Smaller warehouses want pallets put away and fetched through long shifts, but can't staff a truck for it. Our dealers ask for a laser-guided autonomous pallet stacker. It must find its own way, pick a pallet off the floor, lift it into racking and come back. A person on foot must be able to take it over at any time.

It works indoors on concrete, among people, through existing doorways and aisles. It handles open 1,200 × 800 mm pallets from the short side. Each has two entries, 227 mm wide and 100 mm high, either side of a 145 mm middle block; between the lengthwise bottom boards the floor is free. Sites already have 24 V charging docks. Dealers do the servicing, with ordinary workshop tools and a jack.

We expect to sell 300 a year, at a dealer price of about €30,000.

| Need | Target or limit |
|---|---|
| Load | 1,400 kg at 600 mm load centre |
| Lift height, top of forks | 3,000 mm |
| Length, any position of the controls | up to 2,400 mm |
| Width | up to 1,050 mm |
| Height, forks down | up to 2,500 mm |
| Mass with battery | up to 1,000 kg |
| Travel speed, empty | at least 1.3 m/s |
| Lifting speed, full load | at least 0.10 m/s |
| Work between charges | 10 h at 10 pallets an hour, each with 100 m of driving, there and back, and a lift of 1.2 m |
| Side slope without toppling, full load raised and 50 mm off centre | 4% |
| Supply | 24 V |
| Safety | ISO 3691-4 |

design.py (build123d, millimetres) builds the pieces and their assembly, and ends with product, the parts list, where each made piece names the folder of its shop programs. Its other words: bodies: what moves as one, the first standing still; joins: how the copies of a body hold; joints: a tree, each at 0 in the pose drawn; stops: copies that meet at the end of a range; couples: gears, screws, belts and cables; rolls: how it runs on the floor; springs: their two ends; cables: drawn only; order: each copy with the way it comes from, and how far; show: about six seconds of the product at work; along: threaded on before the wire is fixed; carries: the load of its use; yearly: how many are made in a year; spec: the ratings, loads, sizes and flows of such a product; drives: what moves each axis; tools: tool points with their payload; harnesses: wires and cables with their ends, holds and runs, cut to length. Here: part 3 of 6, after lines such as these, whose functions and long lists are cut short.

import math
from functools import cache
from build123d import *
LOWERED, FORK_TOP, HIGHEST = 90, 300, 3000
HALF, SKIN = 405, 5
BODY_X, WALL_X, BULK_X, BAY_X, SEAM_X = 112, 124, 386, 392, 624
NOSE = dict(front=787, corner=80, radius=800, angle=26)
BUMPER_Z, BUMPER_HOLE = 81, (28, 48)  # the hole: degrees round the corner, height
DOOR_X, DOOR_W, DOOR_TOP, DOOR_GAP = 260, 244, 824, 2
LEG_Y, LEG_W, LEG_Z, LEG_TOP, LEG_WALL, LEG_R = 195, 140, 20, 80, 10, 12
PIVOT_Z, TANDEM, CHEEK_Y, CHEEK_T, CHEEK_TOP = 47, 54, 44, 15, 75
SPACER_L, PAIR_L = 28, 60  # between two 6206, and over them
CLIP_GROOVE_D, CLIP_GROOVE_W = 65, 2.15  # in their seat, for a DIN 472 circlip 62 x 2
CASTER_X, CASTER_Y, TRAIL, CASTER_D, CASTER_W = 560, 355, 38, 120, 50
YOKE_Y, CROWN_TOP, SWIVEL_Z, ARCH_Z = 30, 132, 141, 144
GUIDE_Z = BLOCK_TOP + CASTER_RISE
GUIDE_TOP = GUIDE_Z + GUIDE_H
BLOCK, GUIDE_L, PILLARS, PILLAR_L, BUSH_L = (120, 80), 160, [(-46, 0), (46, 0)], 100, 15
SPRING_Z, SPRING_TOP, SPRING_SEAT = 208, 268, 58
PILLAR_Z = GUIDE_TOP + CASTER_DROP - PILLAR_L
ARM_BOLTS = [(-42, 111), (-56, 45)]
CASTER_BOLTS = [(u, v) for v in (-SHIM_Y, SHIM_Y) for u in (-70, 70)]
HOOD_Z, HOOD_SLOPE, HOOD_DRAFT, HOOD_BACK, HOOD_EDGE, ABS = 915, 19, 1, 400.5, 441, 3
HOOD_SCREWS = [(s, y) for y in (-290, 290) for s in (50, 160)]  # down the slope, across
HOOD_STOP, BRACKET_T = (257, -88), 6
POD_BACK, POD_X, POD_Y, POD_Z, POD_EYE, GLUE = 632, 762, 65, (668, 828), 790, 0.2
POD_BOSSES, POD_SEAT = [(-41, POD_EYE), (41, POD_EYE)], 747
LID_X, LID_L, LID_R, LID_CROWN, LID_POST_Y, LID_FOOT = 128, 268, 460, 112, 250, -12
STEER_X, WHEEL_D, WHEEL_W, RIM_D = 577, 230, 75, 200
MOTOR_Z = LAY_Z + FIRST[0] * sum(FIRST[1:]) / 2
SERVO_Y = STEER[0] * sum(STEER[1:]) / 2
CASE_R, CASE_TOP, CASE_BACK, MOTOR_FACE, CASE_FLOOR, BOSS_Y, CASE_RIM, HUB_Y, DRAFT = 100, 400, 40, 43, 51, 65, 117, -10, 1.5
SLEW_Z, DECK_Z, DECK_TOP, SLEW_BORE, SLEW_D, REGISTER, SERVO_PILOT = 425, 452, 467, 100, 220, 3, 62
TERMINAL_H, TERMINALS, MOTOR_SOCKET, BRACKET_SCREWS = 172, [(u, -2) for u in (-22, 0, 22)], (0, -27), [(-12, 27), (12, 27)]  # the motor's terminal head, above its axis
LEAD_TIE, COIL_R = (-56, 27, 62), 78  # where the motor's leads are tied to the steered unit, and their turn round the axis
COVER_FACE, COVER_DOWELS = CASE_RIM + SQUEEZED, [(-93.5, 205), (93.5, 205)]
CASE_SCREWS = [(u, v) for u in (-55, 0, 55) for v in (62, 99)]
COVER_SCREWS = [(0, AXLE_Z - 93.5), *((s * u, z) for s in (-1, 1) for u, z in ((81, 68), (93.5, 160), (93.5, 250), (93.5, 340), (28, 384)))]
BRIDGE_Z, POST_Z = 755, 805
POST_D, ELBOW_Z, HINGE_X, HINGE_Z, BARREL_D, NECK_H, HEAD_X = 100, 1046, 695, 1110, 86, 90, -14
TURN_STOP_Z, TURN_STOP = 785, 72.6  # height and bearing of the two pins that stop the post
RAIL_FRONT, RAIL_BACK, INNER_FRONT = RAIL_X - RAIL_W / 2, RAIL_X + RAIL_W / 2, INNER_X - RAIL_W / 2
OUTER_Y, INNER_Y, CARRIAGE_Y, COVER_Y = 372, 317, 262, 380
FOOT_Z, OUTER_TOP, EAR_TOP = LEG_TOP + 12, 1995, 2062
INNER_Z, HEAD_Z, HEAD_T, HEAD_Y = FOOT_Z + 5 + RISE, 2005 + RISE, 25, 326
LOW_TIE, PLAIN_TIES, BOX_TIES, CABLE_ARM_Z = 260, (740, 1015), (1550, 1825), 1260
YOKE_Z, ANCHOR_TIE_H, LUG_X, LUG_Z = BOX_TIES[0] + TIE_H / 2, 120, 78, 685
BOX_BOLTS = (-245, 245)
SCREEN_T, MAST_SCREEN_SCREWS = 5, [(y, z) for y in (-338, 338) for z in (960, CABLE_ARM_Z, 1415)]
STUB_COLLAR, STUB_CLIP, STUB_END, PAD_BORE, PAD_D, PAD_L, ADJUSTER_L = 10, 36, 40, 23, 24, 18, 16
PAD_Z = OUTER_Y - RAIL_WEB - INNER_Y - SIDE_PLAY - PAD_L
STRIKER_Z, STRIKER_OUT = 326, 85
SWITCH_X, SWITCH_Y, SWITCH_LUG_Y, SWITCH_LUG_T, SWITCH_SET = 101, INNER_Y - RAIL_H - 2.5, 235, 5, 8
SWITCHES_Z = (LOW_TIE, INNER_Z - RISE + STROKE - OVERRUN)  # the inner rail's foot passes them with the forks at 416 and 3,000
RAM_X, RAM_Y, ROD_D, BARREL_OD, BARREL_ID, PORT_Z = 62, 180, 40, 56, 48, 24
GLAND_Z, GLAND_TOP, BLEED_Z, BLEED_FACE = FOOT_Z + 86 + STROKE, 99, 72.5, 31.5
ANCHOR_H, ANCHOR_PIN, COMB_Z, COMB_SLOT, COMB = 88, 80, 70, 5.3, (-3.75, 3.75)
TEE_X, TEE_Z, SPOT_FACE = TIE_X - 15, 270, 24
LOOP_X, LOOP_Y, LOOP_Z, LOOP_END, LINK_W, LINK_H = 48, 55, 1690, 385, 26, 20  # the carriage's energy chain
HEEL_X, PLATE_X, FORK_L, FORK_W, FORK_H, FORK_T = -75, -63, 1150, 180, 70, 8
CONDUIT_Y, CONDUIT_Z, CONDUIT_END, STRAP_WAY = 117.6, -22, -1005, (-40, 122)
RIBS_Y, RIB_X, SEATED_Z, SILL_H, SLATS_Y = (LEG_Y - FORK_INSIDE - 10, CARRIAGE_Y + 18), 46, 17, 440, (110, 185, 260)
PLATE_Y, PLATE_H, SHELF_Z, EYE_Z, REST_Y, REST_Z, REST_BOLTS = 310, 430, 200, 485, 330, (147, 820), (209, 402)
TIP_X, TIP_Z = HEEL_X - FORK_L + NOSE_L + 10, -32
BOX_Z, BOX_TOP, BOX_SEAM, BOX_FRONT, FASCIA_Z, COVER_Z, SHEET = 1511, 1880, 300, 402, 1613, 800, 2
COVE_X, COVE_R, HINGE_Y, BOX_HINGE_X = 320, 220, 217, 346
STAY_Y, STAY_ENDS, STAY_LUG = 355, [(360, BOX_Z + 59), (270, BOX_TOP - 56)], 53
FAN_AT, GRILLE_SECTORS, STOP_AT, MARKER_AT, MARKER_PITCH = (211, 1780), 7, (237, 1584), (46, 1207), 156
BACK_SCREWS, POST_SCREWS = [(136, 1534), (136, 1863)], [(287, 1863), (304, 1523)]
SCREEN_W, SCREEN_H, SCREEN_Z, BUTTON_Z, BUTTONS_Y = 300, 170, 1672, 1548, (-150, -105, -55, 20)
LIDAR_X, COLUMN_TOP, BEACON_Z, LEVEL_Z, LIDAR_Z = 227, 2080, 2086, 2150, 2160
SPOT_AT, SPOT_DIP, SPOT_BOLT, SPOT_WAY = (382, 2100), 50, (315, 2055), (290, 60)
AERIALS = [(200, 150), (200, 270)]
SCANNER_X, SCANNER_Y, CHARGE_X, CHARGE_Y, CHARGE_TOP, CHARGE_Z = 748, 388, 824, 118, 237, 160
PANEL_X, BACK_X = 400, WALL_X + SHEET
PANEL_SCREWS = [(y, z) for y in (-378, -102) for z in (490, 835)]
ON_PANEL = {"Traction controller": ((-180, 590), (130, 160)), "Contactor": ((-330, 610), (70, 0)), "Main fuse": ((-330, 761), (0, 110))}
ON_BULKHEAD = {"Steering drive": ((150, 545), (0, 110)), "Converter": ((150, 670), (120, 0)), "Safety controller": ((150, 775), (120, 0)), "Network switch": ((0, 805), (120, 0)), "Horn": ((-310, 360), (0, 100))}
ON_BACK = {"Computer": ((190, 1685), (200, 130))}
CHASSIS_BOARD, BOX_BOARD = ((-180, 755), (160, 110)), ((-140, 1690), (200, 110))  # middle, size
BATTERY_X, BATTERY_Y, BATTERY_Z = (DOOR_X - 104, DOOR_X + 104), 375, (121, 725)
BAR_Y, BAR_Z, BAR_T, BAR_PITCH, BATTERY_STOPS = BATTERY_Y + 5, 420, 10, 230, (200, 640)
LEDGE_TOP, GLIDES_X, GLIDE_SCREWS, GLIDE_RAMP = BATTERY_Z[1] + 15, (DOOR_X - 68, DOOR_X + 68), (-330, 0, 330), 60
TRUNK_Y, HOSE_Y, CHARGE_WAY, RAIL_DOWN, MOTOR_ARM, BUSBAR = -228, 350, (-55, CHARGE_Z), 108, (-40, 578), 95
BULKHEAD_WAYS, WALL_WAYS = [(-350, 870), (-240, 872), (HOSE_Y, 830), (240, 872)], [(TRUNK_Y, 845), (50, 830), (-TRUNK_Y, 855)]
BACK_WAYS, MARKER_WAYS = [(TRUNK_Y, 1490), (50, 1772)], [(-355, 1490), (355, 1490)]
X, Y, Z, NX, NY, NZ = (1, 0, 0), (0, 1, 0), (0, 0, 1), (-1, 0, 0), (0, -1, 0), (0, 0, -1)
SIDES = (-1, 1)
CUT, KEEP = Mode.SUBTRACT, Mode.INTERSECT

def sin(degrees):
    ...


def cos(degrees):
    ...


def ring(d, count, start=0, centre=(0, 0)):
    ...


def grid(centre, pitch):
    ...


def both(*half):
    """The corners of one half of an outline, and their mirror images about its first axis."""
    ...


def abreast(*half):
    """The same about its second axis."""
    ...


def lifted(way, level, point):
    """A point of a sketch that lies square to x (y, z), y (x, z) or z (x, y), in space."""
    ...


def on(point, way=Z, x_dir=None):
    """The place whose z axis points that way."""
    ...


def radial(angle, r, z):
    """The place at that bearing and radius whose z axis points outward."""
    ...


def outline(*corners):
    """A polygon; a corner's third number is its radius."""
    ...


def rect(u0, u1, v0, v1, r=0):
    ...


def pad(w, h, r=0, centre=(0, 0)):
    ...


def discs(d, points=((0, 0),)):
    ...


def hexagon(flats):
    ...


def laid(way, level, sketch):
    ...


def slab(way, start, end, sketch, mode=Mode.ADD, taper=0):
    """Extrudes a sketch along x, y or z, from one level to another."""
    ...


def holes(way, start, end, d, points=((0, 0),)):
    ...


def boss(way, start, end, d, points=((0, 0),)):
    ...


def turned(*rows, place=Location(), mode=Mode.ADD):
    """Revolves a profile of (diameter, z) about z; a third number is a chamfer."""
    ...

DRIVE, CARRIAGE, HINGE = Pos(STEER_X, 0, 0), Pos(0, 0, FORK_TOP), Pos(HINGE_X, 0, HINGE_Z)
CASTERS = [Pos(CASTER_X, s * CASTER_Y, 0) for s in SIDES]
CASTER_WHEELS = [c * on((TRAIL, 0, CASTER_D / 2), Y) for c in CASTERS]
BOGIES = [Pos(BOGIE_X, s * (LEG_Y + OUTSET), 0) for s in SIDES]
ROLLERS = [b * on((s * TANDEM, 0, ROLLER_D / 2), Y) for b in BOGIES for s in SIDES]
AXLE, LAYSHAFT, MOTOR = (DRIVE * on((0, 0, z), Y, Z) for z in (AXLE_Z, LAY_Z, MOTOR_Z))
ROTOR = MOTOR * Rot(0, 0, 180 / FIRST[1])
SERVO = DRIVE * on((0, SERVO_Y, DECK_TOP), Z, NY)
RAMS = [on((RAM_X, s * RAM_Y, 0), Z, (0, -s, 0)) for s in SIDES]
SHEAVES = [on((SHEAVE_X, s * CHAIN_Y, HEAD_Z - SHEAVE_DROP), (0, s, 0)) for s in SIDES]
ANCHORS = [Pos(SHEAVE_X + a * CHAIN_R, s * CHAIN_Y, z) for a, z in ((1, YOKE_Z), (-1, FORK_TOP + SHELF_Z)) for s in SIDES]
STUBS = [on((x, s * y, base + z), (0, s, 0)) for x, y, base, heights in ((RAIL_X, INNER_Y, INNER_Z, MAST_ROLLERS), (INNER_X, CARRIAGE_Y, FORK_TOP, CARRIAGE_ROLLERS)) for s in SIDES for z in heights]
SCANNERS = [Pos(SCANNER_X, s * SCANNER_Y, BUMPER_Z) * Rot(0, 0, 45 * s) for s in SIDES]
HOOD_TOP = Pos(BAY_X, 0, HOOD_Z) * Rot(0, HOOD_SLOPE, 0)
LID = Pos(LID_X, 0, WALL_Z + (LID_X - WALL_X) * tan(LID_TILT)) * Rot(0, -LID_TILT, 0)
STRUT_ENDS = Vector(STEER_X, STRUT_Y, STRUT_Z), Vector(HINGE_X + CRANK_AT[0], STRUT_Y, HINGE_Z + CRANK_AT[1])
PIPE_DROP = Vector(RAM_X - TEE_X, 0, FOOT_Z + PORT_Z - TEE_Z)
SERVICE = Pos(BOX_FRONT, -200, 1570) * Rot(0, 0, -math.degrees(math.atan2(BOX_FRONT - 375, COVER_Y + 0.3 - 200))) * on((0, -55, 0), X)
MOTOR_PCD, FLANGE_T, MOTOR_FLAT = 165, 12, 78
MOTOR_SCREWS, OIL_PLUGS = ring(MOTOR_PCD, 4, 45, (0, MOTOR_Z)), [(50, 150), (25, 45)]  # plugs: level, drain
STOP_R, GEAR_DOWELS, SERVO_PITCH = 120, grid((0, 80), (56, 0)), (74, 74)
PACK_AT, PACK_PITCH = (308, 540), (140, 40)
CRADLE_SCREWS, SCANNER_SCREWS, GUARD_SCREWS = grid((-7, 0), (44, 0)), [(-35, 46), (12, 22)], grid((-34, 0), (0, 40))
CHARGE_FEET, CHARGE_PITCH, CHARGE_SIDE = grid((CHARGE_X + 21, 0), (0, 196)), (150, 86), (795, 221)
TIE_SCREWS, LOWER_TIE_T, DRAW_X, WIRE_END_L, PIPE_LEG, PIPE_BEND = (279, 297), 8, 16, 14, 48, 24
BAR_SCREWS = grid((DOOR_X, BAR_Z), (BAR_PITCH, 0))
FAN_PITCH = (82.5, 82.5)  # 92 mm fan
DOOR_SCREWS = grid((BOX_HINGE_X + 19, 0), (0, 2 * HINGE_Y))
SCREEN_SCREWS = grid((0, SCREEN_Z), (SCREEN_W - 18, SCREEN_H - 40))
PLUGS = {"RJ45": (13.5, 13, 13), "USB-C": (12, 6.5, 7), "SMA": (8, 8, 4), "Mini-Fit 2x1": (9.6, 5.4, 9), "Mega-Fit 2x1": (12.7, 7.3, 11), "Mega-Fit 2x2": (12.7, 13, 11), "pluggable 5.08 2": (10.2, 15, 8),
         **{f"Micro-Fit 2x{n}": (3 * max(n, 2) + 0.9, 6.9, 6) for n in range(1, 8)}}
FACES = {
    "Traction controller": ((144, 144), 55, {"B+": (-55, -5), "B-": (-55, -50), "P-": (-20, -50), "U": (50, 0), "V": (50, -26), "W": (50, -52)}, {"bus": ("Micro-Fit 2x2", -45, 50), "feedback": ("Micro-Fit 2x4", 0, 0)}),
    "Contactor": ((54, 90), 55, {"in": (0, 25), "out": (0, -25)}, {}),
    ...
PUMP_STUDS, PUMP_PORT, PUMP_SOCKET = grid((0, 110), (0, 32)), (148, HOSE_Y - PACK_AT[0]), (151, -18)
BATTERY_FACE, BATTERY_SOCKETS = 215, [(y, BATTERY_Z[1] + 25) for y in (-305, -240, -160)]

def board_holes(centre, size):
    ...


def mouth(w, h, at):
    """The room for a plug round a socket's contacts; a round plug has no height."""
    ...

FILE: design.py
def make_slewing_outer():
    with BuildPart() as p:
        turned((160.1, 3), (SLEW_D - 0.04, 3, 1), (SLEW_D - 0.04, 30, 0.5), (160.1, 30), (160.1, 20), (168.1, 15), (160.1, 10))
        holes(Z, 3, 30, 8, ring(196, 8, 22.5))
    return p.part


def make_steering_servo():
    with BuildPart() as p:
        slab(Z, 0, 10, pad(90, 90, 8))
        turned((0, -8), (SERVO_PILOT - 0.04, -8, 1), (SERVO_PILOT - 0.04, 0), (80, 0), (80, 100, 3), (0, 100))
        slab(Z, 100, 215, pad(60, 60, 8))
        holes(Z, 0, 10, 6.6, grid((0, 0), SERVO_PITCH))
        turned((0, -8), (25.06, -8), (25.06, 20), (50, 20), (50, 32), (0, 32), mode=CUT)
    return p.part


def make_servo_shaft():
    low = CASE_TOP + 5 - DECK_TOP
    with BuildPart() as p:
        turned((0, low - 3.5), (20, low - 3.5, 0.5), (20, low - 1.3), (19, low - 1.3), (19, low), (20, low), (20, low + 36), (25, low + 36), (25, 20.1), (49, 20.1), (49, 31.9), (0, 31.9))
        slab(X, 6.5, 11, pad(6, 32, 3, (0, low + 18)), CUT)
    return p.part


def make_power_pack():  # flange on x = 0: valve block, motor with its relay, lowering valve
    with BuildPart() as p:
        slab(X, 0, 8, pad(160, 60, 6))
        slab(X, 8, 135, pad(110, 70, 4))
        turned((0, 35), (118, 35), (118, 50), (112, 50), (112, 200), (118, 200), (118, 235, 10), (0, 235), place=Pos(80, 0, 0))
        boss(X, 135, 180, 36, [(-15, 0)])
        boss(X, 135, PUMP_PORT[0], 18, [(PUMP_PORT[1], 0)])
        boss(Z, -12, 30, 22, [PUMP_PORT])
        holes(Z, 0, 30, 8, [PUMP_PORT])
        slab(X, 128, 165, pad(60, 60, 4, (0, 110)))
        slab(Z, 126, 140, mouth(16, 16, PUMP_SOCKET), CUT)
        holes(X, 0, 8, 6.6, grid((0, 0), PACK_PITCH))
        boss(X, 165, 181, 8, PUMP_STUDS)
        add(make_oil_tank(), mode=CUT)
    return p.part


def make_oil_tank():  # filled from the top with 5.5 L, of which the rams draw 3.7
    with BuildPart(mode=Mode.PRIVATE) as p:
        slab(Z, -235, -35, rect(10, 248, -72, 72, 30))
        fillet(p.edges().group_by(Axis.Z)[0], 15)
        boss(Z, -35, -13, 40, [(215, 0)])
        slab(Z, -35, -30, pad(70, 70, 10, (80, 0)))
        slab(Z, -30, -25, pad(82, 82, 16, (80, 0)))
    return p.part


def make_battery():
    low, high = BATTERY_Z
    with BuildPart() as p:
        slab(Z, low, high, rect(*BATTERY_X, -BATTERY_Y, BATTERY_Y, 6))
        for s in SIDES:
            slab(Y, s * BATTERY_Y, s * (BATTERY_Y - 5), Pos(DOOR_X - 6, high) * (outline(*abreast((66, 0), (28, 43, 8))) - discs(32, [(0, 17)])))
        slab(Z, high, high + 50, rect(160, BATTERY_FACE, -340, -130, 5))  # sockets: power, charge, CAN
        for q in BATTERY_SOCKETS[:2]:
            slab(X, BATTERY_FACE - 22, BATTERY_FACE, mouth(54, 25, q), CUT)
        slab(X, BATTERY_FACE - 9, BATTERY_FACE, mouth(15, 0, BATTERY_SOCKETS[2]), CUT)
    return p.part


def flanged_unit(pitch, size, depth, studs=None, sockets=None):
    """An electrical unit on a 4 mm foot with screw holes: x across, y up, z out of its wall."""
    with BuildPart() as p:
        slab(Z, 0, 4, pad(max(size[0], pitch[0] + 14), max(size[1], pitch[1] + 14), 4))
        slab(Z, 4, depth, pad(*size, 4))
        chamfer(p.edges().group_by(Axis.Z)[-1], 2)
        holes(Z, 0, 4, 5.5, grid((0, 0), pitch))
        if studs:
            boss(Z, depth, depth + 16, 8, studs.values())
        for plug, *at in (sockets or {}).values():
            w, h, deep = PLUGS[plug]
            slab(Z, depth - deep, depth, mouth(w, h, at), CUT)
    return p.part


def make_unit(name):
    return flanged_unit((ON_PANEL | ON_BULKHEAD | ON_BACK)[name][1], *FACES[name])


def make_horn():
    with BuildPart() as p:
        slab(Z, 0, 4, pad(24, 114, 6))
        turned((0, 4), (50, 4), (50, 20), (82, 24), (82, 36, 3), (0, 36))
        holes(Z, 0, 4, 5.5, grid((0, 0), ON_BULKHEAD["Horn"][1]))
    return p.part


def sensor_unit(pitch, size, depth, socket_at):
    """With an M12 socket in its side."""
    with BuildPart() as p:
        add(flanged_unit(pitch, size, depth))
        slab(Y, -size[1] / 2, 9 - size[1] / 2, mouth(15, 0, socket_at), CUT)
    return p.part


def make_height_encoder():
    return sensor_unit((0, 70), (54, 54), 50, (12, 32))


def make_wire_end():  # comes swaged on the height encoder's wire
    with BuildPart() as p:
        turned((0, -6), (4, -6, 0.4), (4, WIRE_END_L, 1), (0, WIRE_END_L))
        slab(Z, 0, 5, hexagon(7))
    return p.part


def make_pallet_camera():
    return sensor_unit((108, 0), (92, 42), 36, (20, 22))


def make_obstacle_camera():
    seat = POD_SEAT - POD_X + ABS
    with BuildPart() as p:
        slab(Z, -24, 0, pad(66, 26, 5))
        boss(Z, 0, 2, 12, grid((0, 0), (34, 0)))
        slab(Z, seat - 3, seat, pad(92, 12, 4) - discs(4, [(y, 0) for y, _ in POD_BOSSES]))
    return p.part


def make_photo_sensor():  # barrel M18 x 1
    with BuildPart() as p:
        turned((0, -45), (12, -45), (12, -40), (18, -40, 1), (18, 0, 1), (0, 0))
    return p.part


def make_mast_switch():  # barrel M12 x 1; on only while the inner rail stands before it
    with BuildPart() as p:
        turned((0, -65), (10, -65, 1), (10, -58), (12, -58), (12, 0, 0.5), (0, 0))
    return p.part


def make_tiller_sensor():
    with BuildPart() as p:
        slab(Z, -16, 0, rect(-84, -44, -18, 18, 3))
        holes(Z, -10, 0, 4, grid((-76, 0), (0, 24)))
        slab(Y, -18, -14.5, mouth(10, 5, (-72, -12)), CUT)
    return p.part


def make_tiller_head():
    rows = [(0, -29, 31, 66), (14, -30, 33, 72), (80, -28, 52, 96), (190, -12, 80, 116), (245, 4, 94, 110), (285, 18, 98, 96)]  # height, back, front, width
    with BuildPart() as p:
        loft([laid(Z, z, rect(x0, x1, -w / 2, w / 2, 16)) for z, x0, x1, w in rows])
        slab(Y, -70, 70, outline((-50, -1), (120, -1), (120, 232), (55, 268, 90), (-50, 272)), KEEP)
        for s in SIDES:
            with BuildLine(mode=Mode.PRIVATE) as grip:
                FilletPolyline(*((-8 + 0.36 * (z - 20), s * y, z) for y, z in ((15, 32), (170, 60), (185, 182), (30, 200))), radius=38)
            sweep(Plane(grip.line @ 0, z_dir=grip.line % 0) * discs(32), grip.line)
            slab(Y, s * 40, s * 92, outline((4, 178, 10), (36, 222, 8), (40, 250, 10), (14, 250, 10)))  # butterfly throttle
            slab(X, 40, 76, pad(26, 36, 8, (s * 20, 150)))  # lift and horn keys
        boss(Z, -30, 0, 24.9)
        holes(X, -13, 0, 6, [(0, -16)])
    return p.part


def make_gas_spring():
    length = (STRUT_ENDS[1] - STRUT_ENDS[0]).length
    with BuildPart() as p:
        turned((0, 5), (6, 5), (6, 12), (15, 12, 1), (15, 80, 1), (6, 80), (6, length - 5), (0, length - 5))
        boss(X, -4, 4, 15, [(0, 0), (0, length)])
        holes(X, -4, 4, 8.1, [(0, 0), (0, length)])
    return p.part


def make_door_stay():
    length = math.dist(*STAY_ENDS)
    with BuildPart() as p:
        turned((0, 5), (6, 5), (6, 90), (19, 90, 1), (19, length - 20, 1), (8, length - 20), (8, length - 5), (0, length - 5))
        boss(X, -7, 3, 15, [(0, 0), (0, length)])
        holes(X, 0, 3, 9.4, [(0, 0), (0, length)])
        with Locations((0, 0, 0), (0, 0, length)):
            Sphere(5.03, mode=CUT)
    return p.part


def make_scanner():
    with BuildPart() as p:
        slab(Z, 10, 54, outline(*both((-43, -44, 4), (44, -44, 14))))
        chamfer(p.edges().group_by(Axis.Z)[-1], 2)
        slab(Z, 54, 112, rect(-43, -24, -34, 34, 4))
        for s in SIDES:
            holes(Y, s * 44, s * 35, 5, SCANNER_SCREWS)
        holes(Z, 103, 112, 4, GUARD_SCREWS)
    return p.part


def make_scanner_window():
    with BuildPart() as p:
        turned((0, 0), (62, 0), (62, 3), (56, 3), (42, 52, 2), (0, 52))
    return p.part


def make_charge_pad():
    with BuildPart() as p:
        slab(Z, 0, 24, pad(176, 112, 6))
        chamfer(p.edges().group_by(Axis.Z)[-1], 5)
        holes(Z, 0, 24, 5.5, grid((0, 0), CHARGE_PITCH))
        holes(Z, 10, 24, 10, grid((0, 0), CHARGE_PITCH))
        for v in (-25, 25):
            add(Pos(0, v, 24) * make_charge_contact(), mode=CUT)
    return p.part


def make_charge_contact():
    with BuildPart(mode=Mode.PRIVATE) as p:
        slab(Z, -2, 2, pad(124, 26, 4))
        slab(Z, -4, -2, pad(128, 30, 4))
    return p.part


def make_marker_lamp():
    with BuildPart() as p:
        with BuildSketch():
            Ellipse(32, 104)
        extrude(amount=7)
        holes(Z, 0, 7, 4.5, grid((0, 0), (0, MARKER_PITCH)))
        holes(Z, 5, 7, 9, grid((0, 0), (0, MARKER_PITCH)))
    return p.part


def panel_device(*front):
    """For a 22.5 mm hole to IEC 60947-5-1: the barrel M22 x 1 lies below z = 0."""
    turned((0, -38), (19, -38), (19, -14), (22, -14), (22, 0), *front)


def make_stop_button():
    with BuildPart() as p:
        panel_device((29, 0), (29, 12), (22, 12), (22, 19), (40, 19), (40, 28, 2), (24, 33), (0, 34))
    return p.part


def make_push_button():
    with BuildPart() as p:
        panel_device((29, 0), (29, 6, 1), (22, 6), (22, 9, 1), (0, 9))
    return p.part


def make_key_switch():
    with BuildPart() as p:
        panel_device((29, 0), (29, 9, 1), (0, 9))
        slab(X, -2, 2, rect(-10, 10, 8, 22, 4))
    return p.part


def make_service_socket():
    with BuildPart() as p:
        panel_device((26, 0), (26, 2), (0, 2))
        slab(Z, 0, 4, pad(34, 70, 5))
    return p.part


def make_aerial():
    with BuildPart() as p:
        panel_device((50, 0), (46, 24, 5), (0, 24))
    return p.part

def make_display():
    with BuildPart() as p:
        slab(Z, 0, 7, pad(SCREEN_W, SCREEN_H, 8))
        slab(Z, 6.4, 7, pad(SCREEN_W - 44, SCREEN_H - 26), CUT)
        slab(Z, -36, 0, pad(SCREEN_W - 38, SCREEN_H - 22, 4))
        slab(Z, -36, -29, mouth(12, 6.5, (20, 0)), CUT)  # USB-C socket
        holes(Z, 0, 5.5, 4, [(y, z - SCREEN_Z) for y, z in SCREEN_SCREWS])
    return p.part


def make_fan():
    with BuildPart() as p:
        slab(Z, 0, 25, pad(92, 92, 5) - discs(86))
        slab(Z, 21, 25, pad(88, 5) + pad(5, 88))
        boss(Z, 3, 25, 36)
        with BuildSketch(Plane.XY.offset(8)):
            with PolarLocations(28, 7):
                Rectangle(26, 13)
        extrude(amount=3)
        holes(Z, 0, 25, 4, grid((0, 0), FAN_PITCH))
    return p.part


def make_beacon():
    with BuildPart() as p:
        slab(Z, 0, LEVEL_Z - BEACON_Z, discs(132) - discs(90))
        holes(Z, 0, 70, 5.5, ring(118, 3, 60))
    return p.part


def make_lidar():
    with BuildPart() as p:
        turned((0, 0), (100, 0), (100, 14), (106, 14, 1), (106, 34, 1), (0, 34))
        holes(Z, 0, 9, 5, ring(70, 3))
        slab(Z, 0, 9, mouth(15, 0, (0, 0)), CUT)  # M12 socket
    return p.part


def make_lidar_window():
    with BuildPart() as p:
        boss(Z, 0, 44, 106)
    return p.part


def make_lidar_cap():
    with BuildPart() as p:
        turned((0, 0), (106, 0), (106, 17, 4), (0, 17))
    return p.part


def make_spot_lamp():  # about its bolt
    lens = on((SPOT_AT[0] - SPOT_BOLT[0], 0, SPOT_AT[1] - SPOT_BOLT[1]), (cos(SPOT_DIP), 0, -sin(SPOT_DIP)))
    with BuildPart() as p:
        turned((0, -88), (84, -88, 12), (88, 0, 1), (0, 0), place=lens)
        slab(Y, -8, 0, outline((-13, -13, 10), (13, -13, 10), (40, 70), (5, 85)))
        holes(Y, -8, 0, 8.5)
        add(lens * make_spot_lens(), mode=CUT)
    return p.part


def make_spot_lens():
    with BuildPart(mode=Mode.PRIVATE) as p:
        turned((0, -4), (83, -4), (83, -2), (80, -2), (80, 0), (70, 3), (0, 4))
    return p.part


# Where the standard parts sit: set -> (piece, places)

FITTED = {}


def fit(key, piece, spots):
    FITTED[key] = (piece, list(spots))


def seats(way, level, points, *frames):
    """Places on a face, with z pointing out of it."""
    return [frame * on(lifted(way, level, q), way) for frame in frames or [Location()] for q in points]


def flanks(level, points, *frames):
    """The same on the faces at -y and +y."""
    return [spot for frame in frames or [Location()] for s in SIDES for spot in seats((0, s, 0), s * level, points, frame)]


def along(frames, *levels):
    return [frame * Pos(0, 0, z) for frame in frames for z in levels]


def places(piece):
    return [spot for name, spots in FITTED.values() if name == piece for spot in spots]


def named(key, part=""):
    piece, spots = FITTED[key]
    before = sum(len(FITTED[k][1]) for k in list(FITTED)[:list(FITTED).index(key)] if FITTED[k][0] == piece)
    return [f"{piece}{part}-{before + k + 1}" for k in range(len(spots))]


UNITS = {name: on(lifted(X, x, at), X) for x, units in ((PANEL_X, ON_PANEL), (BAY_X, ON_BULKHEAD), (BACK_X, ON_BACK)) for name, (at, _) in units.items()}
BOARDS = {"Chassis board": on(lifted(X, PANEL_X + 8, CHASSIS_BOARD[0]), X), "Box board": on(lifted(X, WALL_X + 10, BOX_BOARD[0]), X)}
STOPS = [*flanks(COVER_Y, [STOP_AT]), HOOD_TOP * Pos(HOOD_STOP)]
BUTTONS = seats(X, BOX_FRONT, [(y, BUTTON_Z) for y in BUTTONS_Y])
PIPES = [Plane((TEE_X, s * 41, TEE_Z), (0, s, 0), Vector(0, s, 0).cross(PIPE_DROP)).location for s in SIDES]
LID_POSTS = grid((LID_CROWN, 0), (0, 2 * LID_POST_Y))
BOX_HINGES = [Pos(BOX_HINGE_X, s * HINGE_Y, BOX_Z) for s in SIDES]
TERMINAL_HEAD = DRIVE * Pos(0, 0, MOTOR_Z + TERMINAL_H)
PACK, STRIKERS = Pos(BAY_X, *PACK_AT), [CARRIAGE * Pos(HEEL_X + 31, s * (PLATE_Y + 10), STRIKER_Z) for s in SIDES]
CHAIN_ENDS = [Pos(LOOP_X, LOOP_Y, LOOP_Z), CARRIAGE * Pos(LOOP_X, -LOOP_Y, LOOP_END) * Rot(0, 0, 180)]
STAYS = [on(lifted(Y, s * STAY_Y, STAY_ENDS[0]), Vector(lifted(Y, 0, STAY_ENDS[1])) - lifted(Y, 0, STAY_ENDS[0]), (0, s, 0)) for s in SIDES]

fit("roller bearings", "Bearing 6204", along(ROLLERS, -34, 20))
fit("rocker clips", "Circlip 20", seats(Y, CHEEK_Y + CHEEK_T + 0.75, [(0, PIVOT_Z)], *BOGIES))
fit("caster bearings", "Bearing 6204", along(CASTER_WHEELS, -18, 4))
fit("swivel bearings", "Bearing 6206", along(CASTERS, SWIVEL_Z, SWIVEL_Z + 16 + SPACER_L))
fit("swivel clips", "Circlip 30", along(CASTERS, SWIVEL_Z + PAIR_L + 0.05))
fit("axle bolts", "Hex bolt M10x20", flanks(YOKE_Y + 8, [(TRAIL, CASTER_D / 2)], *CASTERS))
fit("arm washers", "Arm washer", flanks(YOKE_Y + 8, ARM_BOLTS, *CASTERS))
fit("arm bolts", "Hex bolt M10x25", along(places("Arm washer"), 2))
fit("caster springs", "Caster spring", along(CASTERS, SPRING_Z))
fit("pillars", "Shoulder screw", seats(Z, PILLAR_Z, PILLARS, *CASTERS))
fit("guide bushes", "Guide bush", [spot for caster in CASTERS for way, z in ((NZ, GUIDE_Z + BUSH_L), (Z, GUIDE_TOP - BUSH_L)) for spot in seats(way, z, PILLARS, caster)])
fit("caster screws", "Cap screw M8x80", seats(NZ, GUIDE_Z, CASTER_BOLTS, *CASTERS))
fit("axle bearings", "Bearing 6206", along([AXLE], 0, 44))
fit("bore clip", "Circlip 62", along([AXLE], 60.05))
fit("block clips", "Circlip 62", along(CASTERS, SWIVEL_Z - CLIP_GROOVE_W + 0.05))
fit("axle clip", "Circlip 30", along([AXLE], 93.05))
fit("lay bearings", "Bearing 6204", along([LAYSHAFT], CASE_FLOOR, CASE_RIM))
fit("rotor clip", "Circlip 14", along([ROTOR], 115.05))
fit("brake clip", "Circlip 20", along([ROTOR], -142.25))
fit("motor screws", "Cap screw M8x25", seats(NY, MOTOR_FACE - FLANGE_T, MOTOR_SCREWS, DRIVE))
fit("brake screws", "Cap screw M5x40", seats(NZ, -154, ring(96, 3), MOTOR))
fit("cover screws", "Cap screw M6x30", seats(Y, COVER_FACE + 20, COVER_SCREWS, DRIVE))
fit("cover dowels", "Cover dowel", seats(Y, CASE_RIM - 10, COVER_DOWELS, DRIVE))
fit("plug washers", "Plug washer", seats(Y, COVER_FACE + 20, OIL_PLUGS, DRIVE))
fit("oil plugs", "Hex bolt M12x16", along(places("Plug washer"), 1.5))
fit("wheel screws", "Cap screw M10x25", seats(NZ, -WHEEL_W / 2, ring(64, 5), AXLE))
fit("case screws", "Cap screw M10x30", seats(Z, SLEW_Z - 11, CASE_SCREWS, DRIVE))
fit("gear dowels", "Gear dowel", seats(Z, CASE_TOP - 10, GEAR_DOWELS, DRIVE))
fit("inner ring screws", "Cap screw M8x40", seats(Z, SLEW_Z + 27, ring(126, 6), DRIVE))
fit("outer ring screws", "Cap screw M8x30", seats(Z, DECK_TOP, ring(196, 8, 22.5), DRIVE))
fit("bracket screws", "Cap screw M5x12", seats(Z, 4, BRACKET_SCREWS, TERMINAL_HEAD))
fit("terminal nuts", "Terminal nut", seats(Z, 16, TERMINALS, TERMINAL_HEAD))
fit("servo screws", "Cap screw M6x20", seats(Z, 10, grid((0, 0), SERVO_PITCH), SERVO))
fit("servo clip", "Circlip 20", along([SERVO], CASE_TOP + 3.75 - DECK_TOP))
fit("tiller bearings", "Bearing 6815", along([DRIVE], BRIDGE_Z, POST_Z - 10))
fit("tiller clip", "Circlip 75", along([DRIVE], BRIDGE_Z - 2.55))
fit("turn stops", "Tiller stop", [DRIVE * radial(angle, r, TURN_STOP_Z) for angle, r in ((180, 24.3), (-TURN_STOP, 38.5), (TURN_STOP, 38.5))])
fit("housing screws", "Cap screw M6x20", seats(Z, BRIDGE_Z + 10, ring(124, 4, 45), DRIVE))
fit("sensor screws", "Cap screw M4x16", seats(Z, BRIDGE_Z, grid((-76, 0), (0, 24)), DRIVE))
fit("elbow screws", "Cap screw M6x50", seats(Z, ELBOW_Z + 38, ring(80, 4, 45), DRIVE))
fit("head screw", "Button screw M6x25", seats(NX, -42, [(0, NECK_H - 16)], HINGE))
fit("bleed washers", "Bleed washer", seats(X, BLEED_FACE, [(0, GLAND_Z + BLEED_Z)], *RAMS))
fit("bleed screws", "Cap screw M5x10", along(places("Bleed washer"), 1))
fit("chain pins", "Chain pin", seats(Y, 0, [(0, ANCHOR_PIN)], *ANCHORS))
fit("chain clips", "Circlip 5", along(places("Chain pin"), 12.22))
fit("clamp screws", "Cap screw M6x30", seats(NX, RAM_X - 19, [(s * RAM_Y + y, YOKE_Z + 10) for s in SIDES for y in (-39, 39)]))
fit("tee screws", "Cap screw M6x40", seats(NX, TEE_X - 15, grid((0, TEE_Z - 20), (30, 0))))
fit("rod screws", "Hex bolt M12x40", along(RAMS, HEAD_Z + HEAD_T))
fit("tie screws", "Button screw M8x20", seats(NX, INNER_FRONT - LOWER_TIE_T, [(s * y, INNER_Z + 15) for s in SIDES for y in TIE_SCREWS]))
fit("mast rollers", "Mast roller", along(STUBS, STUB_COLLAR))
fit("roller clips", "Circlip 35", along(STUBS, STUB_CLIP + 0.05))
fit("pad screws", "Pad screw", seats(NZ, PAD_Z - ADJUSTER_L, [(0, 0)], *STUBS))
fit("pad locks", "Pad screw", along(places("Pad screw"), ADJUSTER_L))
fit("mast switches", "Mast switch", seats(Y, SWITCH_Y, [(SWITCH_X, z) for z in SWITCHES_Z]))
fit("switch nuts", "Switch nut", flanks(SWITCH_LUG_T / 2, [(SWITCH_X, z) for z in SWITCHES_Z], Pos(0, SWITCH_LUG_Y, 0)))
fit("sheave bearings", "Bearing 6205", along(SHEAVES, -17, 2))
fit("sheave clips", "Circlip 25", along(SHEAVES, 31.75))
fit("encoder screws", "Cap screw M5x12", seats(Z, FOOT_Z + 4, grid((DRAW_X + 20, 0), (0, 70))))
fit("backrest bolts", "Hex bolt M10x25", flanks(REST_Y + 10, [(HEEL_X + 16, z) for z in REST_BOLTS], CARRIAGE))
fit("striker bolts", "Cap screw M12x100", seats(NZ, -STRIKER_OUT, [(12, 0)], *STRIKERS))
fit("striker nuts", "Striker nut", seats(NZ, 0, [(12, 0)], *STRIKERS))
fit("photo sensors", "Photo sensor", [*seats(NX, TIP_X - 10, grid((0, TIP_Z), (2 * LEG_Y, 0)), CARRIAGE), CARRIAGE * on((HEEL_X, 0, SEATED_Z), NX)])
fit("sensor nuts", "Sensor nut", [place * Pos(0, 0, -sunk - 4) for place, sunk in zip(places("Photo sensor"), (18, 18, PLATE_X - HEEL_X))])
fit("camera screws", "Cap screw M5x12", seats(X, PLATE_X + 4, grid((0, EYE_Z), (108, 0)), CARRIAGE))
fit("pack screws", "Cap screw M6x16", seats(X, 8, grid((0, 0), PACK_PITCH), PACK))
fit("panel screws", "Cap screw M6x16", seats(X, PANEL_X, PANEL_SCREWS))
for unit, (_, pitch) in (ON_PANEL | ON_BULKHEAD | ON_BACK).items():
    fit(unit, "Cap screw M5x10", seats(Z, 4, grid((0, 0), pitch), UNITS[unit]))
for unit, size in (("Chassis board", CHASSIS_BOARD[1]), ("Box board", BOX_BOARD[1])):
    fit(unit, "Cap screw M3x6", seats(Z, 1.6, board_holes((0, 0), size), BOARDS[unit]))
STUDS = {(unit, name): UNITS[unit] * Pos(*at, depth) for unit, (_, depth, studs, _) in FACES.items() for name, at in studs.items()} | dict(zip((("Power pack", "-"), ("Power pack", "+")), seats(X, 165, PUMP_STUDS, PACK)))
BUSBARS = [STUDS["Contactor", "in"] * Rot(0, 0, 90), STUDS["Contactor", "out"]]
UNDER_NUT = {("Main fuse", "out"): 3, ("Contactor", "in"): 3, ("Contactor", "out"): 5, ("Traction controller", "B+"): 3, ("Traction controller", "B-"): 4}  # a busbar is 3 thick, a lug 2
fit("stud nuts", "Stud nut", [place * Pos(0, 0, UNDER_NUT.get(stud, 2)) for stud, place in STUDS.items()])
fit("bar screws", "Cap screw M6x25", seats(NY, -BAR_Y - BAR_T, BAR_SCREWS))
fit("glide screws", "Countersunk screw", seats(Z, BATTERY_Z[0] - 0.5, [(x, y) for x in GLIDES_X for y in GLIDE_SCREWS]))
fit("pod screws", "Tapping screw", seats(NX, POD_SEAT - 3, POD_BOSSES))
fit("chain end screws", "Button screw M4x6", seats(NY, LINK_H / 2 - 2.5, grid((0, 18), (12, 0)), *CHAIN_ENDS))
fit("ball studs", "Ball stud", [on(lifted(Y, s * STAY_Y, q), (0, -s, 0)) for q in STAY_ENDS for s in SIDES])
for cover, screw, spots in (("hood", "Button screw M6x12", seats(Z, ABS, HOOD_SCREWS, HOOD_TOP)), ("lid", "Button screw M6x12", seats(Z, 61, LID_POSTS, LID)),
                            ("screen", "Button screw M6x16", seats(X, WALL_X + SCREEN_T, MAST_SCREEN_SCREWS))):
    fit(f"{cover} washers", "Cover washer", spots)
    fit(f"{cover} screws", screw, along(spots, 1.6))
fit("cradle screws", "Button screw M5x10", seats(Z, 3, CRADLE_SCREWS, *SCANNERS))
fit("scanner screws", "Button screw M5x10", flanks(47, SCANNER_SCREWS, *SCANNERS))
fit("guard screws", "Button screw M4x12", seats(Z, 117, GUARD_SCREWS, *SCANNERS))
fit("charge feet", "Button screw M5x10", seats(Z, BUMPER_Z + 3, CHARGE_FEET))
fit("charge side screws", "Button screw M4x6", flanks(CHARGE_Y, [CHARGE_SIDE]))
fit("charge screws", "Cap screw M5x16", seats(X, CHARGE_X + 10, grid((0, CHARGE_Z), CHARGE_PITCH)))
fit("box screws", "Cap screw M8x12", seats(X, BACK_X, [(y, z) for y in BOX_BOLTS for z in BOX_TIES]))
fit("side screws", "Button screw M5x10", flanks(COVER_Y, BACK_SCREWS + POST_SCREWS))
fit("marker screws", "Button screw M4x12", flanks(COVER_Y + 5, grid(MARKER_AT, (0, MARKER_PITCH))))
fit("fan screws", "Button screw M4x12", flanks(COVER_Y + SHEET, grid(FAN_AT, FAN_PITCH)))
fit("display screws", "Button screw M4x6", seats(NX, BOX_FRONT - SHEET, SCREEN_SCREWS))
fit("door screws", "Button screw M5x10", seats(Z, BOX_TOP, DOOR_SCREWS))
fit("hinge screws", "Button screw M5x10", seats(NZ, -2, [(-15, 0), (19, 0)], *BOX_HINGES))
fit("lidar screws", "Cap screw M5x16", seats(NZ, LEVEL_Z, ring(70, 3, 0, (LIDAR_X, 0))))
fit("beacon screws", "Cap screw M5x80", seats(Z, LIDAR_Z, ring(118, 3, 60, (LIDAR_X, 0))))
fit("flange nuts", "Clinch nut", [on((x, s * (COVER_Y - 2 * SHEET), z), (0, -s, 0)) for s in SIDES for x, z in BACK_SCREWS])
fit("computer nuts", "Clinch nut", seats(NX, WALL_X, grid(*ON_BACK["Computer"])))
fit("charge nuts", "Clinch nut", seats(NX, CHARGE_X - 3, grid((0, CHARGE_Z), CHARGE_PITCH)))
fit("hinge nuts", "Clinch nut", seats(Z, SHEET, [(-15, 0)], *BOX_HINGES))
fit("stop nuts", "Panel nut", [*along(STOPS[:2], -SHEET - 5), *along(STOPS[2:], -ABS - 5)])
fit("button nuts", "Panel nut", along([*BUTTONS, SERVICE], -SHEET - 5))
fit("aerial nuts", "Panel nut", seats(Z, BOX_TOP - 8, AERIALS))
fit("lamp screw", "Cap screw M8x16", seats(NY, -8, [SPOT_BOLT]))


# Wiring
# Rails: B+, 24 V from the battery through its 175 A plug, the 175 A fuse and the main contactor: traction controller (80 A) and pump (150 A for the 24 s of a laden lift).
#        Battery and pump leads are all 50 mm2 silicone, good for 200 A, so that the fuse guards them. The pump's pair has its own ties; the charging pair beside B- is loaded only while the truck stands.
#        The controller switches both loads and holds their sum to 155 A, which leaves 20 A for the feeds: the truck only creeps while it lifts a load.
#        The pump returns by the controller's switched stud P-, all else by B-. Steering feed, 24 V through 20 A. +5V, made on each board.
#        +24V, 10 A from the isolated converter. Fuses on the chassis board: MAST 5 A, SAFETY 3 A, COILS 3 A, AUX 2 A, BUS 1 A; on the box board: PC 3 A, HEAD 2 A, BOX 1 A, FORKS 0.5 A.
#        SAFE (contactor coil, pump relay, lowering valve) and ENABLE (both drives and the brake), each through a force-guided relay output of the safety controller.
# Safety controller: both scanners, by their own leads; two pulsed loops through the box's stop buttons, two through the hood's; reset button, key switch and the contactor's mirror contact.
#        The boards only pass these lines on: no processor of theirs can keep SAFE or ENABLE up.
#        Two mast switches, two channels each, by "Mast switches": the lower allows more than 0.3 m/s only with the forks under 416, the upper stops the pump at 3,000.
#        A broken lead reads as raised. The height encoder is checked against both, and the truck stops if they disagree.
# Traction motor, its encoder, thermistor and brake: traction controller, by "Traction". Steering servo: steering drive, by its two leads.
#        The traction leads make one loose turn round the steering axis, which steering winds and unwinds; they end in lugs and a plug.
# Horn, contactor, power pack: chassis board, by "Panel loom" and "Chassis loom". Tiller head, its encoder, battery and height encoder: CAN, by "Tiller" and "Chassis loom"; M12 pins to CiA 303-1.
# Fans, markers, beacon, spot lamp, buttons, fork sensors: box board, by the covers' harnesses, "Mast head", "Door" and "Carriage".
# Lidar, scanners and cameras: Ethernet; the switch powers the obstacle camera, the computer the pallet camera.
# Ten hours on 180 Ah are 12 pallets an hour: 4.5 A for the controls, 10 s of lifting at 150 A (5 A) and 80 s of driving at 30 A (8 A) for each.

BRIDGES, LAST = [], {"after": "Lid post-2"}  # most are laid just before the covers go on
OUTER_RAILS, INNER_RAILS = ["Outer rail-1", "Right outer rail-1"], ["Inner rail-1", "Right inner rail-1"]
HOOD_MOUNTS = [HOOD_TOP * on((down, -76, -ABS), NZ, X) for down in (205, 150)]
HOOD_PLUG, HOOD_LOOPS = (415, 0, 865), ("TEST_A", "HOOD_A", "TEST_B", "HOOD_B")
COLOURS = ("brown", "blue", "white", "green", "yellow", "grey", "pink", "violet", "black", "red")
BUS, TESTS, LOOPS = ("+24V", "GND", "CANH", "CANL"), ("TEST_A", "TEST_B"), ("STOP_A2", "STOP_B2")
ENABLE, SENSORS, GUARDS = ("ENABLE", *BUS[1:]), ("+24V_BUS", *BUS[1:]), (*TESTS, *LOOPS, "RESET", "KEY")
PINS = {  # the nets on each connector of the two boards
    "Chassis board": {
        "J1": BUS[:2],
        "J2": ("+24V_MAST", *BUS[1:], *GUARDS, *SENSORS, *SENSORS),
        "J3": (*ENABLE, "SAFE", "MAIN", TESTS[0], "MIRROR", "+24V_AUX", "HORN"),
        "J4": (*ENABLE, "SAFE", "PUMP", "VALVE", "+24V_AUX", "GND", None, None, None),
        "J5": ("+24V_SAFETY", *BUS[1:], *GUARDS, "MIRROR", "+24V_COILS", "SAFE", "ENABLE"),
        "J6": (*SENSORS, *SENSORS)},
    "Box board": {
        "J1": (*BUS, *GUARDS),
        "J2": ("+24V_PC", *BUS[1:]),
        "J3": ("+24V_BOX", "RESET", "+24V_BOX", "PAUSE", "+24V_BOX", "KEY", "+24V_BOX", "START", *[None] * 6),
        "J4": ("+24V_BOX", "FANS", "+24V_BOX", "MARK_1", TESTS[0], "STOP_A1", TESTS[1], "STOP_B1"),
        "J5": ("+24V_BOX", "FANS", "+24V_BOX", "MARK_2", "STOP_A1", LOOPS[0], "STOP_B1", LOOPS[1]),
        "J6": ("+24V_HEAD", "GND", "+24V_HEAD", "BEACON", "+24V_HEAD", "SPOT"),
        "J7": (*(net for signal in ("TIP_1", "TIP_2", "SEATED") for net in ("+24V_FORKS", "GND", signal)), None, None, None)},
}


def xyz(point):
    return [round(v, 3) + 0 for v in point]


def end(copy, by, at, out, row=None, **more):
    return {"on": copy, "by": by, "at": xyz(at), "out": xyz(out), **({"row": row} if row else {}), **more}


def header(board_name, ref):
    return {"board": board_name + "-1", "ref": ref}


def socket(unit, name, **more):
    _, depth, _, sockets = FACES[unit]
    plug, *at = sockets[name]
    return end(unit + "-1", plug, (UNITS[unit] * Pos(*at, depth)).position, X, Y, **more)


def lug(unit, name, out, above=0):
    return end(unit + "-1", "ring M8", (STUDS[unit, name] * Pos(0, 0, above)).position, out, X)


def tied(copy, at, way):
    return {"tie": copy, "at": xyz(at), "along": way}


def mount(host, at, out, way, d):
    """A tie round a bundle of that diameter, on a bridge that is welded to a face."""
    BRIDGES.append((host, on(at, out, way)))
    return tied(f"Tie bridge-{len(BRIDGES)}", Vector(at) + Vector(out) * (8.2 + d / 2), way)


def taped(copy, at, way):
    return {"by": "tape", "on": copy, "at": at, "along": way}


def breakout(at, way):
    return {"at": at, "along": way}


def on_ram(k, bearing, z, d):
    return tied(f"Ram barrel-{k}", (*ring(BARREL_OD + d + 0.4, 1, bearing, (RAM_X, SIDES[k - 1] * RAM_Y))[0], z), Z)


def round_axis(bearing, r, z):
    """A point by the steering axis, above the motor's terminal head."""
    return xyz((TERMINAL_HEAD * radial(bearing, r, z)).position)


def on_skirt(angle, z, d):
    r = NOSE["radius"] - SKIN - 0.09
    return mount("Skirt-1", (NOSE["front"] - NOSE["radius"] + r * cos(angle), r * sin(angle), z), (-cos(angle), -sin(angle), 0), (-sin(angle), cos(angle), 0), d)


def under_rail(y, d):
    return tied("Cable rail-1", (HOOD_TOP * Pos(RAIL_DOWN, y, -ABS - BRACKET_T - 4)).position - (0, 0, 4.2 + d / 2), Y)


def cable(kind, d, a, b, nets, first=1, amps=0.3, second=1):
    """Its cores take the pins of a from first on, and those of b from second on; the first two carry the supply."""
    return {"kind": kind, "d": d, "from": a, "to": b, "cores": [[net, str(first + k), str(second + k), COLOURS[k], amps if k < 2 else 0.05] for k, net in enumerate(nets)]}


def can(a, b, nets=SENSORS, first=1, amps=0.2, second=1):
    return cable("4x0.25 screened robot cable", 5.3, a, b, nets, first, amps, second)


def ethernet(a, b):
    return {"kind": "Cat6 flex cable", "d": 5, "from": a, "to": b, "amps": 0.2}


def wires(a, b, nets, first=1, size="0.34 mm2", amps=0.5, second=1):
    return [[net, f"{a}.{first + k}", f"{b}.{second + k}", f"{size} {COLOURS[k]}", amps] for k, net in enumerate(nets)]


def covered(cover, *runs):
    return [{"via": run, "cover": cover} for run in runs]


def harness(name, ends, holds, runs, wires=(), cables=(), after=LAST["after"]):
    return {"name": name, "after": after, "ends": ends, "holds": holds, "runs": runs, "wires": list(wires), "cables": list(cables)}


def lead(name, a, b, run, line):
    return harness(name, {"a": a, "b": b}, {}, [["a", *run, "b"]], cables=[line])


def scanner_leads(k, s, web, top, rise, bend, lengths):
    """The scanner's own two leads pass the skirt, share two ties and plug in under the hood."""
    system = cable("8x0.14 screened cable", 5.4, "a", "b", [f"{net}_{k}" for net in ("SCAN+", "SCAN-", "OSSD_A", "OSSD_B", "FIELD_A", "FIELD_B", "FIELD_C", "FIELD_D")])
    lines = ("system", socket("Safety controller", k, keyed="by the reach of its lead"), system), ("network", socket("Network switch", k + 2, keyed="any port will do"), ethernet("a", "b"))
    for side, (name, plug, line), (first, second, third) in zip(SIDES, lines, lengths):
        start = SCANNERS[k - 1] * on((-43, 22 * s, 85 + 3.5 * side), NX)
        holds = {key: hold | {"at": xyz(Vector(hold["at"]) + Vector(across) * 2.8 * side)} for key, (hold, across) in (("web", web), ("top", top))}
        yield harness(f"Scanner {k} {name}", {"a": end(f"Scanner-{k}", "lead", start.position, Plane(start).z_dir), "b": plug}, holds,
                      [["a", first, xyz((start * Pos(0, 0, 32)).position), *rise, "web", second, *bend, "top", third, "b"]], cables=[line])


def cover_harness(k, s, holds, run):
    nets, y = PINS["Box board"][f"J{k + 3}"], s * (OUTER_Y + 1.8)
    return harness(
        ("Left cover", "Right cover")[k - 1],
        {"board": header("Box board", f"J{k + 3}") | {"keyed": "by the reach of its harness"}, "fan": end(f"Fan-{k}", "spade 2.8", (FAN_AT[0] - 25, s * 365, FAN_AT[1] - 46), NZ, X, pitch=6),
         "stop": end(f"Stop button-{k}", "screw", (STOP_AT[0], s * (COVER_Y - 38), STOP_AT[1]), (0, -s, 0), Z, pitch=4), "marker": end(f"Marker lamp-{k}", "spring", (MARKER_AT[0], s * COVER_Y, MARKER_AT[1]), (0, -s * 0.5, cos(30)), X, pitch=4)},
        holds | {"side": mount("Box back-1", (BACK_X, s * 280, 1590), X, Y, 6), "high": taped(OUTER_RAILS[k - 1], (90, y, 1440), Z), "low": taped(OUTER_RAILS[k - 1], (80, y, 1320), Z)},
        covered("sleeve", ["board", *run, "side"], ["side", 195, "fan"], ["side", 150, "stop"]) + [["side", 235, [165, s * 335, 1540], [WALL_X, *MARKER_WAYS[k - 1]], "high", 122, "low", 138, [80, y, 1255], "marker"]],
        wires("board", "fan", nets[:2], 1, amps=0.1) + wires("board", "marker", nets[2:4], 3, amps=0.1) + wires("board", "stop", nets[4:], 5, amps=0.1), after="@box")


def fork_plug(s, out, mate, **more):
    return {"by": "M8 3", "at": (PLATE_X + 10, s * 170, FORK_TOP + 100), "out": (0, s * out, 0), "mates": mate, "body": "carriage", **more}


def fork_lead(k, s):
    """A tip sensor's lead is drawn through its fork's conduit, whose mouths are then sealed with silicone."""
    mouths = {name: {"by": "glue", "on": f"Fork conduit-{k}", "at": (x, s * CONDUIT_Y, FORK_TOP + CONDUIT_Z), "along": X} for name, x in (("heel", HEEL_X - 10), ("toe", CONDUIT_END))}
    return harness(
        f"Fork {k}",
        {"plug": fork_plug(s, 1, f"Carriage.tip{k}", fitted_in_place=True), "tip": end(f"Photo sensor-{k}", "lead", (TIP_X + 35, s * LEG_Y, FORK_TOP + TIP_Z), X)},
        {"plate": mount("Carriage plate-1", (PLATE_X, s * 175, FORK_TOP + 55), X, Y, 3.5), **mouths},
        [["plug", 100, [PLATE_X + 10, s * 225, FORK_TOP + 78], "plate", 160, [STRAP_WAY[0], s * STRAP_WAY[1], FORK_TOP], "heel"], {"via": ["heel", HEEL_X - 10 - CONDUIT_END, "toe"], "in": f"Fork conduit-{k}"}, ["toe", 110, "tip"]],
        cables=[cable("3x0.14 robot cable", 3.5, "plug", "tip", BOX["J7"][3 * k - 3:3 * k])])


CHASSIS, BOX, DRIVER = PINS["Chassis board"], PINS["Box board"], "Traction controller"
BOARD_FACE = PANEL_X + 55
HARNESSES = [
    harness(
        "Power",
        {"battery": end("Battery-1", "SB175", (BATTERY_FACE, *BATTERY_SOCKETS[0]), X, Y, keyed="red housing"), "charge": end("Battery-1", "SB175", (BATTERY_FACE, *BATTERY_SOCKETS[1]), X, Y, keyed="grey housing"),
         "fuse": lug("Main fuse", "in", Z), "feeds": socket("Main fuse", "feeds"), "minus": lug(DRIVER, "B-", NY), "return": lug(DRIVER, "B-", NZ, 2),
         "steering": socket("Steering drive", "supply"), "converter": socket("Converter", "in"), "pad": end("Charge pad-1", "ferrule", (CHARGE_X, *CHARGE_WAY), NX, Z, pitch=11)},
        {"way": breakout((BULK_X - 20, *BULKHEAD_WAYS[0]), X), "p1": mount("Left side-1", (418, SKIN - HALF, 690), Y, Z, 20), "p2": mount("Left side-1", (418, SKIN - HALF, 550), Y, Z, 20),
         "f1": mount("Drive deck-1", (425, -80, DECK_TOP), Z, Y, 9), "f2": mount("Drive deck-1", (420, 20, DECK_TOP), Z, Y, 9),
         "c1": mount("Bulkhead-1", (BAY_X, -248, 350), X, Z, 15), "c2": mount("Deck web-1", (500, -220, 215), NY, X, 15), "c3": on_skirt(-13, 170, 17)},
        [["battery", 175, "way"], ["charge", 210, "way"], ["way", 135, [BAY_X, *BULKHEAD_WAYS[0]], "fuse"], ["way", 235, [BAY_X, *BULKHEAD_WAYS[0]], [430, -372, 820], "p1", 145, "p2", 260, [412, -315, 450], "c1", 190, "c2", 305, [680, -255, 190], "c3"],
         *covered("sleeve", ["c3", 180, [748, -95, 162], [785, *CHARGE_WAY], "pad"]),
         ["feeds", 145, [470, -372, 745], "p1"], ["p2", 180, [430, -330, 505], "minus"], ["p2", 355, [425, -330, 485], "f1", 105, "f2"], ["return", 205, [445, -220, 485], "f1"],
         ["f2", 165, [475, 75, 530], "steering"], ["f2", 250, [470, 75, 590], "converter"]],
        [["BAT", "battery.1", "fuse.1", "50 mm2 red silicone", 175], ["B-", "battery.2", "minus.1", "50 mm2 black silicone", 175],
         ["CHARGE+", "charge.1", "pad.1", "16 mm2 red silicone", 65], ["CHARGE-", "charge.2", "pad.2", "16 mm2 black silicone", 65],
         ["STEER+", "feeds.1", "steering.1", "2.5 mm2 red silicone", 12], ["B-", "return.1", "steering.2", "2.5 mm2 black silicone", 12],
         ["CONTROL+", "feeds.2", "converter.1", "1.5 mm2 orange silicone", 8], ["B-", "return.1", "converter.2", "1.5 mm2 black silicone", 8]]),

    harness(
        "Pump",
        {"switched": lug("Contactor", "out", NZ, 3), "chopper": lug(DRIVER, "P-", NZ), "pump+": lug("Power pack", "+", NY), "pump-": lug("Power pack", "-", NY)},
        {"d1": mount("Drive deck-1", (466, -125, DECK_TOP), Z, Y, 20), "d2": mount("Drive deck-1", (455, 40, DECK_TOP), Z, Y, 20), "d3": mount("Drive deck-1", (490, 175, DECK_TOP), Z, Y, 20)},
        [["switched", 270, [480, -300, 505], "d1", 170, "d2", 145, "d3"], ["chopper", 102, "d1"], ["d3", 260, [535, 228, 510], [560, 235, 600], "pump-"], ["d3", 280, [525, 225, 520], [550, 228, 620], "pump+"]],
        [["B+", "switched.1", "pump+.1", "50 mm2 red silicone", 150], ["PUMP-", "chopper.1", "pump-.1", "50 mm2 black silicone", 150]]),
    harness(
        "Traction",
        {**{phase: lug(DRIVER, phase, Y) for phase in "UVW"}, "feedback": socket(DRIVER, "feedback"), "motor": end("Traction motor-1", "M12 8", (TERMINAL_HEAD * Pos(MOTOR_SOCKET)).position, Z, exit=X),
         **{phase + "1": end("Traction motor-1", "ring M6", (TERMINAL_HEAD * Pos(*at, 14)).position, Y, Z) for phase, at in zip("UVW", TERMINALS)}},
        {"arm": mount("Cable arm-3", (497, MOTOR_ARM[0], MOTOR_ARM[1] + 3), Z, Y, 18),
         "unit": mount("Lead bracket-1", (TERMINAL_HEAD * Pos(LEAD_TIE)).position, NX, Y, 18)},
        [["U", 93, "arm"], ["V", 99, "arm"], ["W", 115, "arm"], ["feedback", 175, [510, -130, 580], "arm"],
         *covered("spiral", ["arm", 450, *(round_axis(150 + 60 * k, COIL_R, 55 + 11 * k) for k in range(6, 0, -1)), "unit"]),
         ["unit", 120, round_axis(128, 75, 40), "U1"], ["unit", 145, round_axis(118, 75, 40), "V1"], ["unit", 170, round_axis(108, 75, 40), "W1"], ["unit", 265, round_axis(115, 78, 58), round_axis(60, 58, 50), round_axis(0, 58, 42), "motor"]],
        [[phase, f"{phase}.1", f"{phase}1.1", "16 mm2 black silicone", 70] for phase in "UVW"],
        [cable("8x0.25 screened robot cable", 6.8, "feedback", "motor", ("BRAKE+", "BRAKE-", "ENC+", "ENC-", "ENC_A", "ENC_B", "NTC+", "NTC-"), amps=1)]),
    lead("Brake", end("Brake-1", "lead", (STEER_X, -142, MOTOR_Z + 56), Z), end("Traction motor-1", "M8 3", (STEER_X, -23, MOTOR_Z + 82), NY), [110], cable("2x0.34 cable", 4, "a", "b", ("BRAKE+", "BRAKE-"), amps=1)),
    lead("Steering motor", socket("Steering drive", "motor"), end("Steering servo-1", "lead", (STEER_X - 30, SERVO_Y - 14, 610), NX), [120], cable("3x1.5 silicone cable", 7.5, "a", "b", ("SU", "SV", "SW"), amps=12)),
    lead("Steering encoder", socket("Steering drive", "feedback"), end("Steering servo-1", "lead", (STEER_X - 30, SERVO_Y + 12, 640), NX), [140], can("a", "b", ("SENC+", "SENC-", "DATA+", "DATA-"))),
    harness(
        "Lift hose",
        {"pump": end("Power pack-1", "fitting", (PACK * Pos(*PUMP_PORT, 30)).position, Z), "tee": end("Hose tail-1", "fitting", (TEE_X, 0, TEE_Z + 90), Z)},
        {"wall": mount("Front wall-1", (WALL_X, 0, 560), NX, Z, 14)},
        [["pump", 1095, [535, HOSE_Y, 770], [BULK_X, *BULKHEAD_WAYS[2]], [255, 200, 835], [WALL_X, *WALL_WAYS[1]], [85, 20, 750], "wall", 203, "tee"]],
        cables=[{"kind": "black braided hydraulic hose DN8, 215 bar", "d": 14, "from": "pump", "to": "tee"}], after="Height encoder-1"),
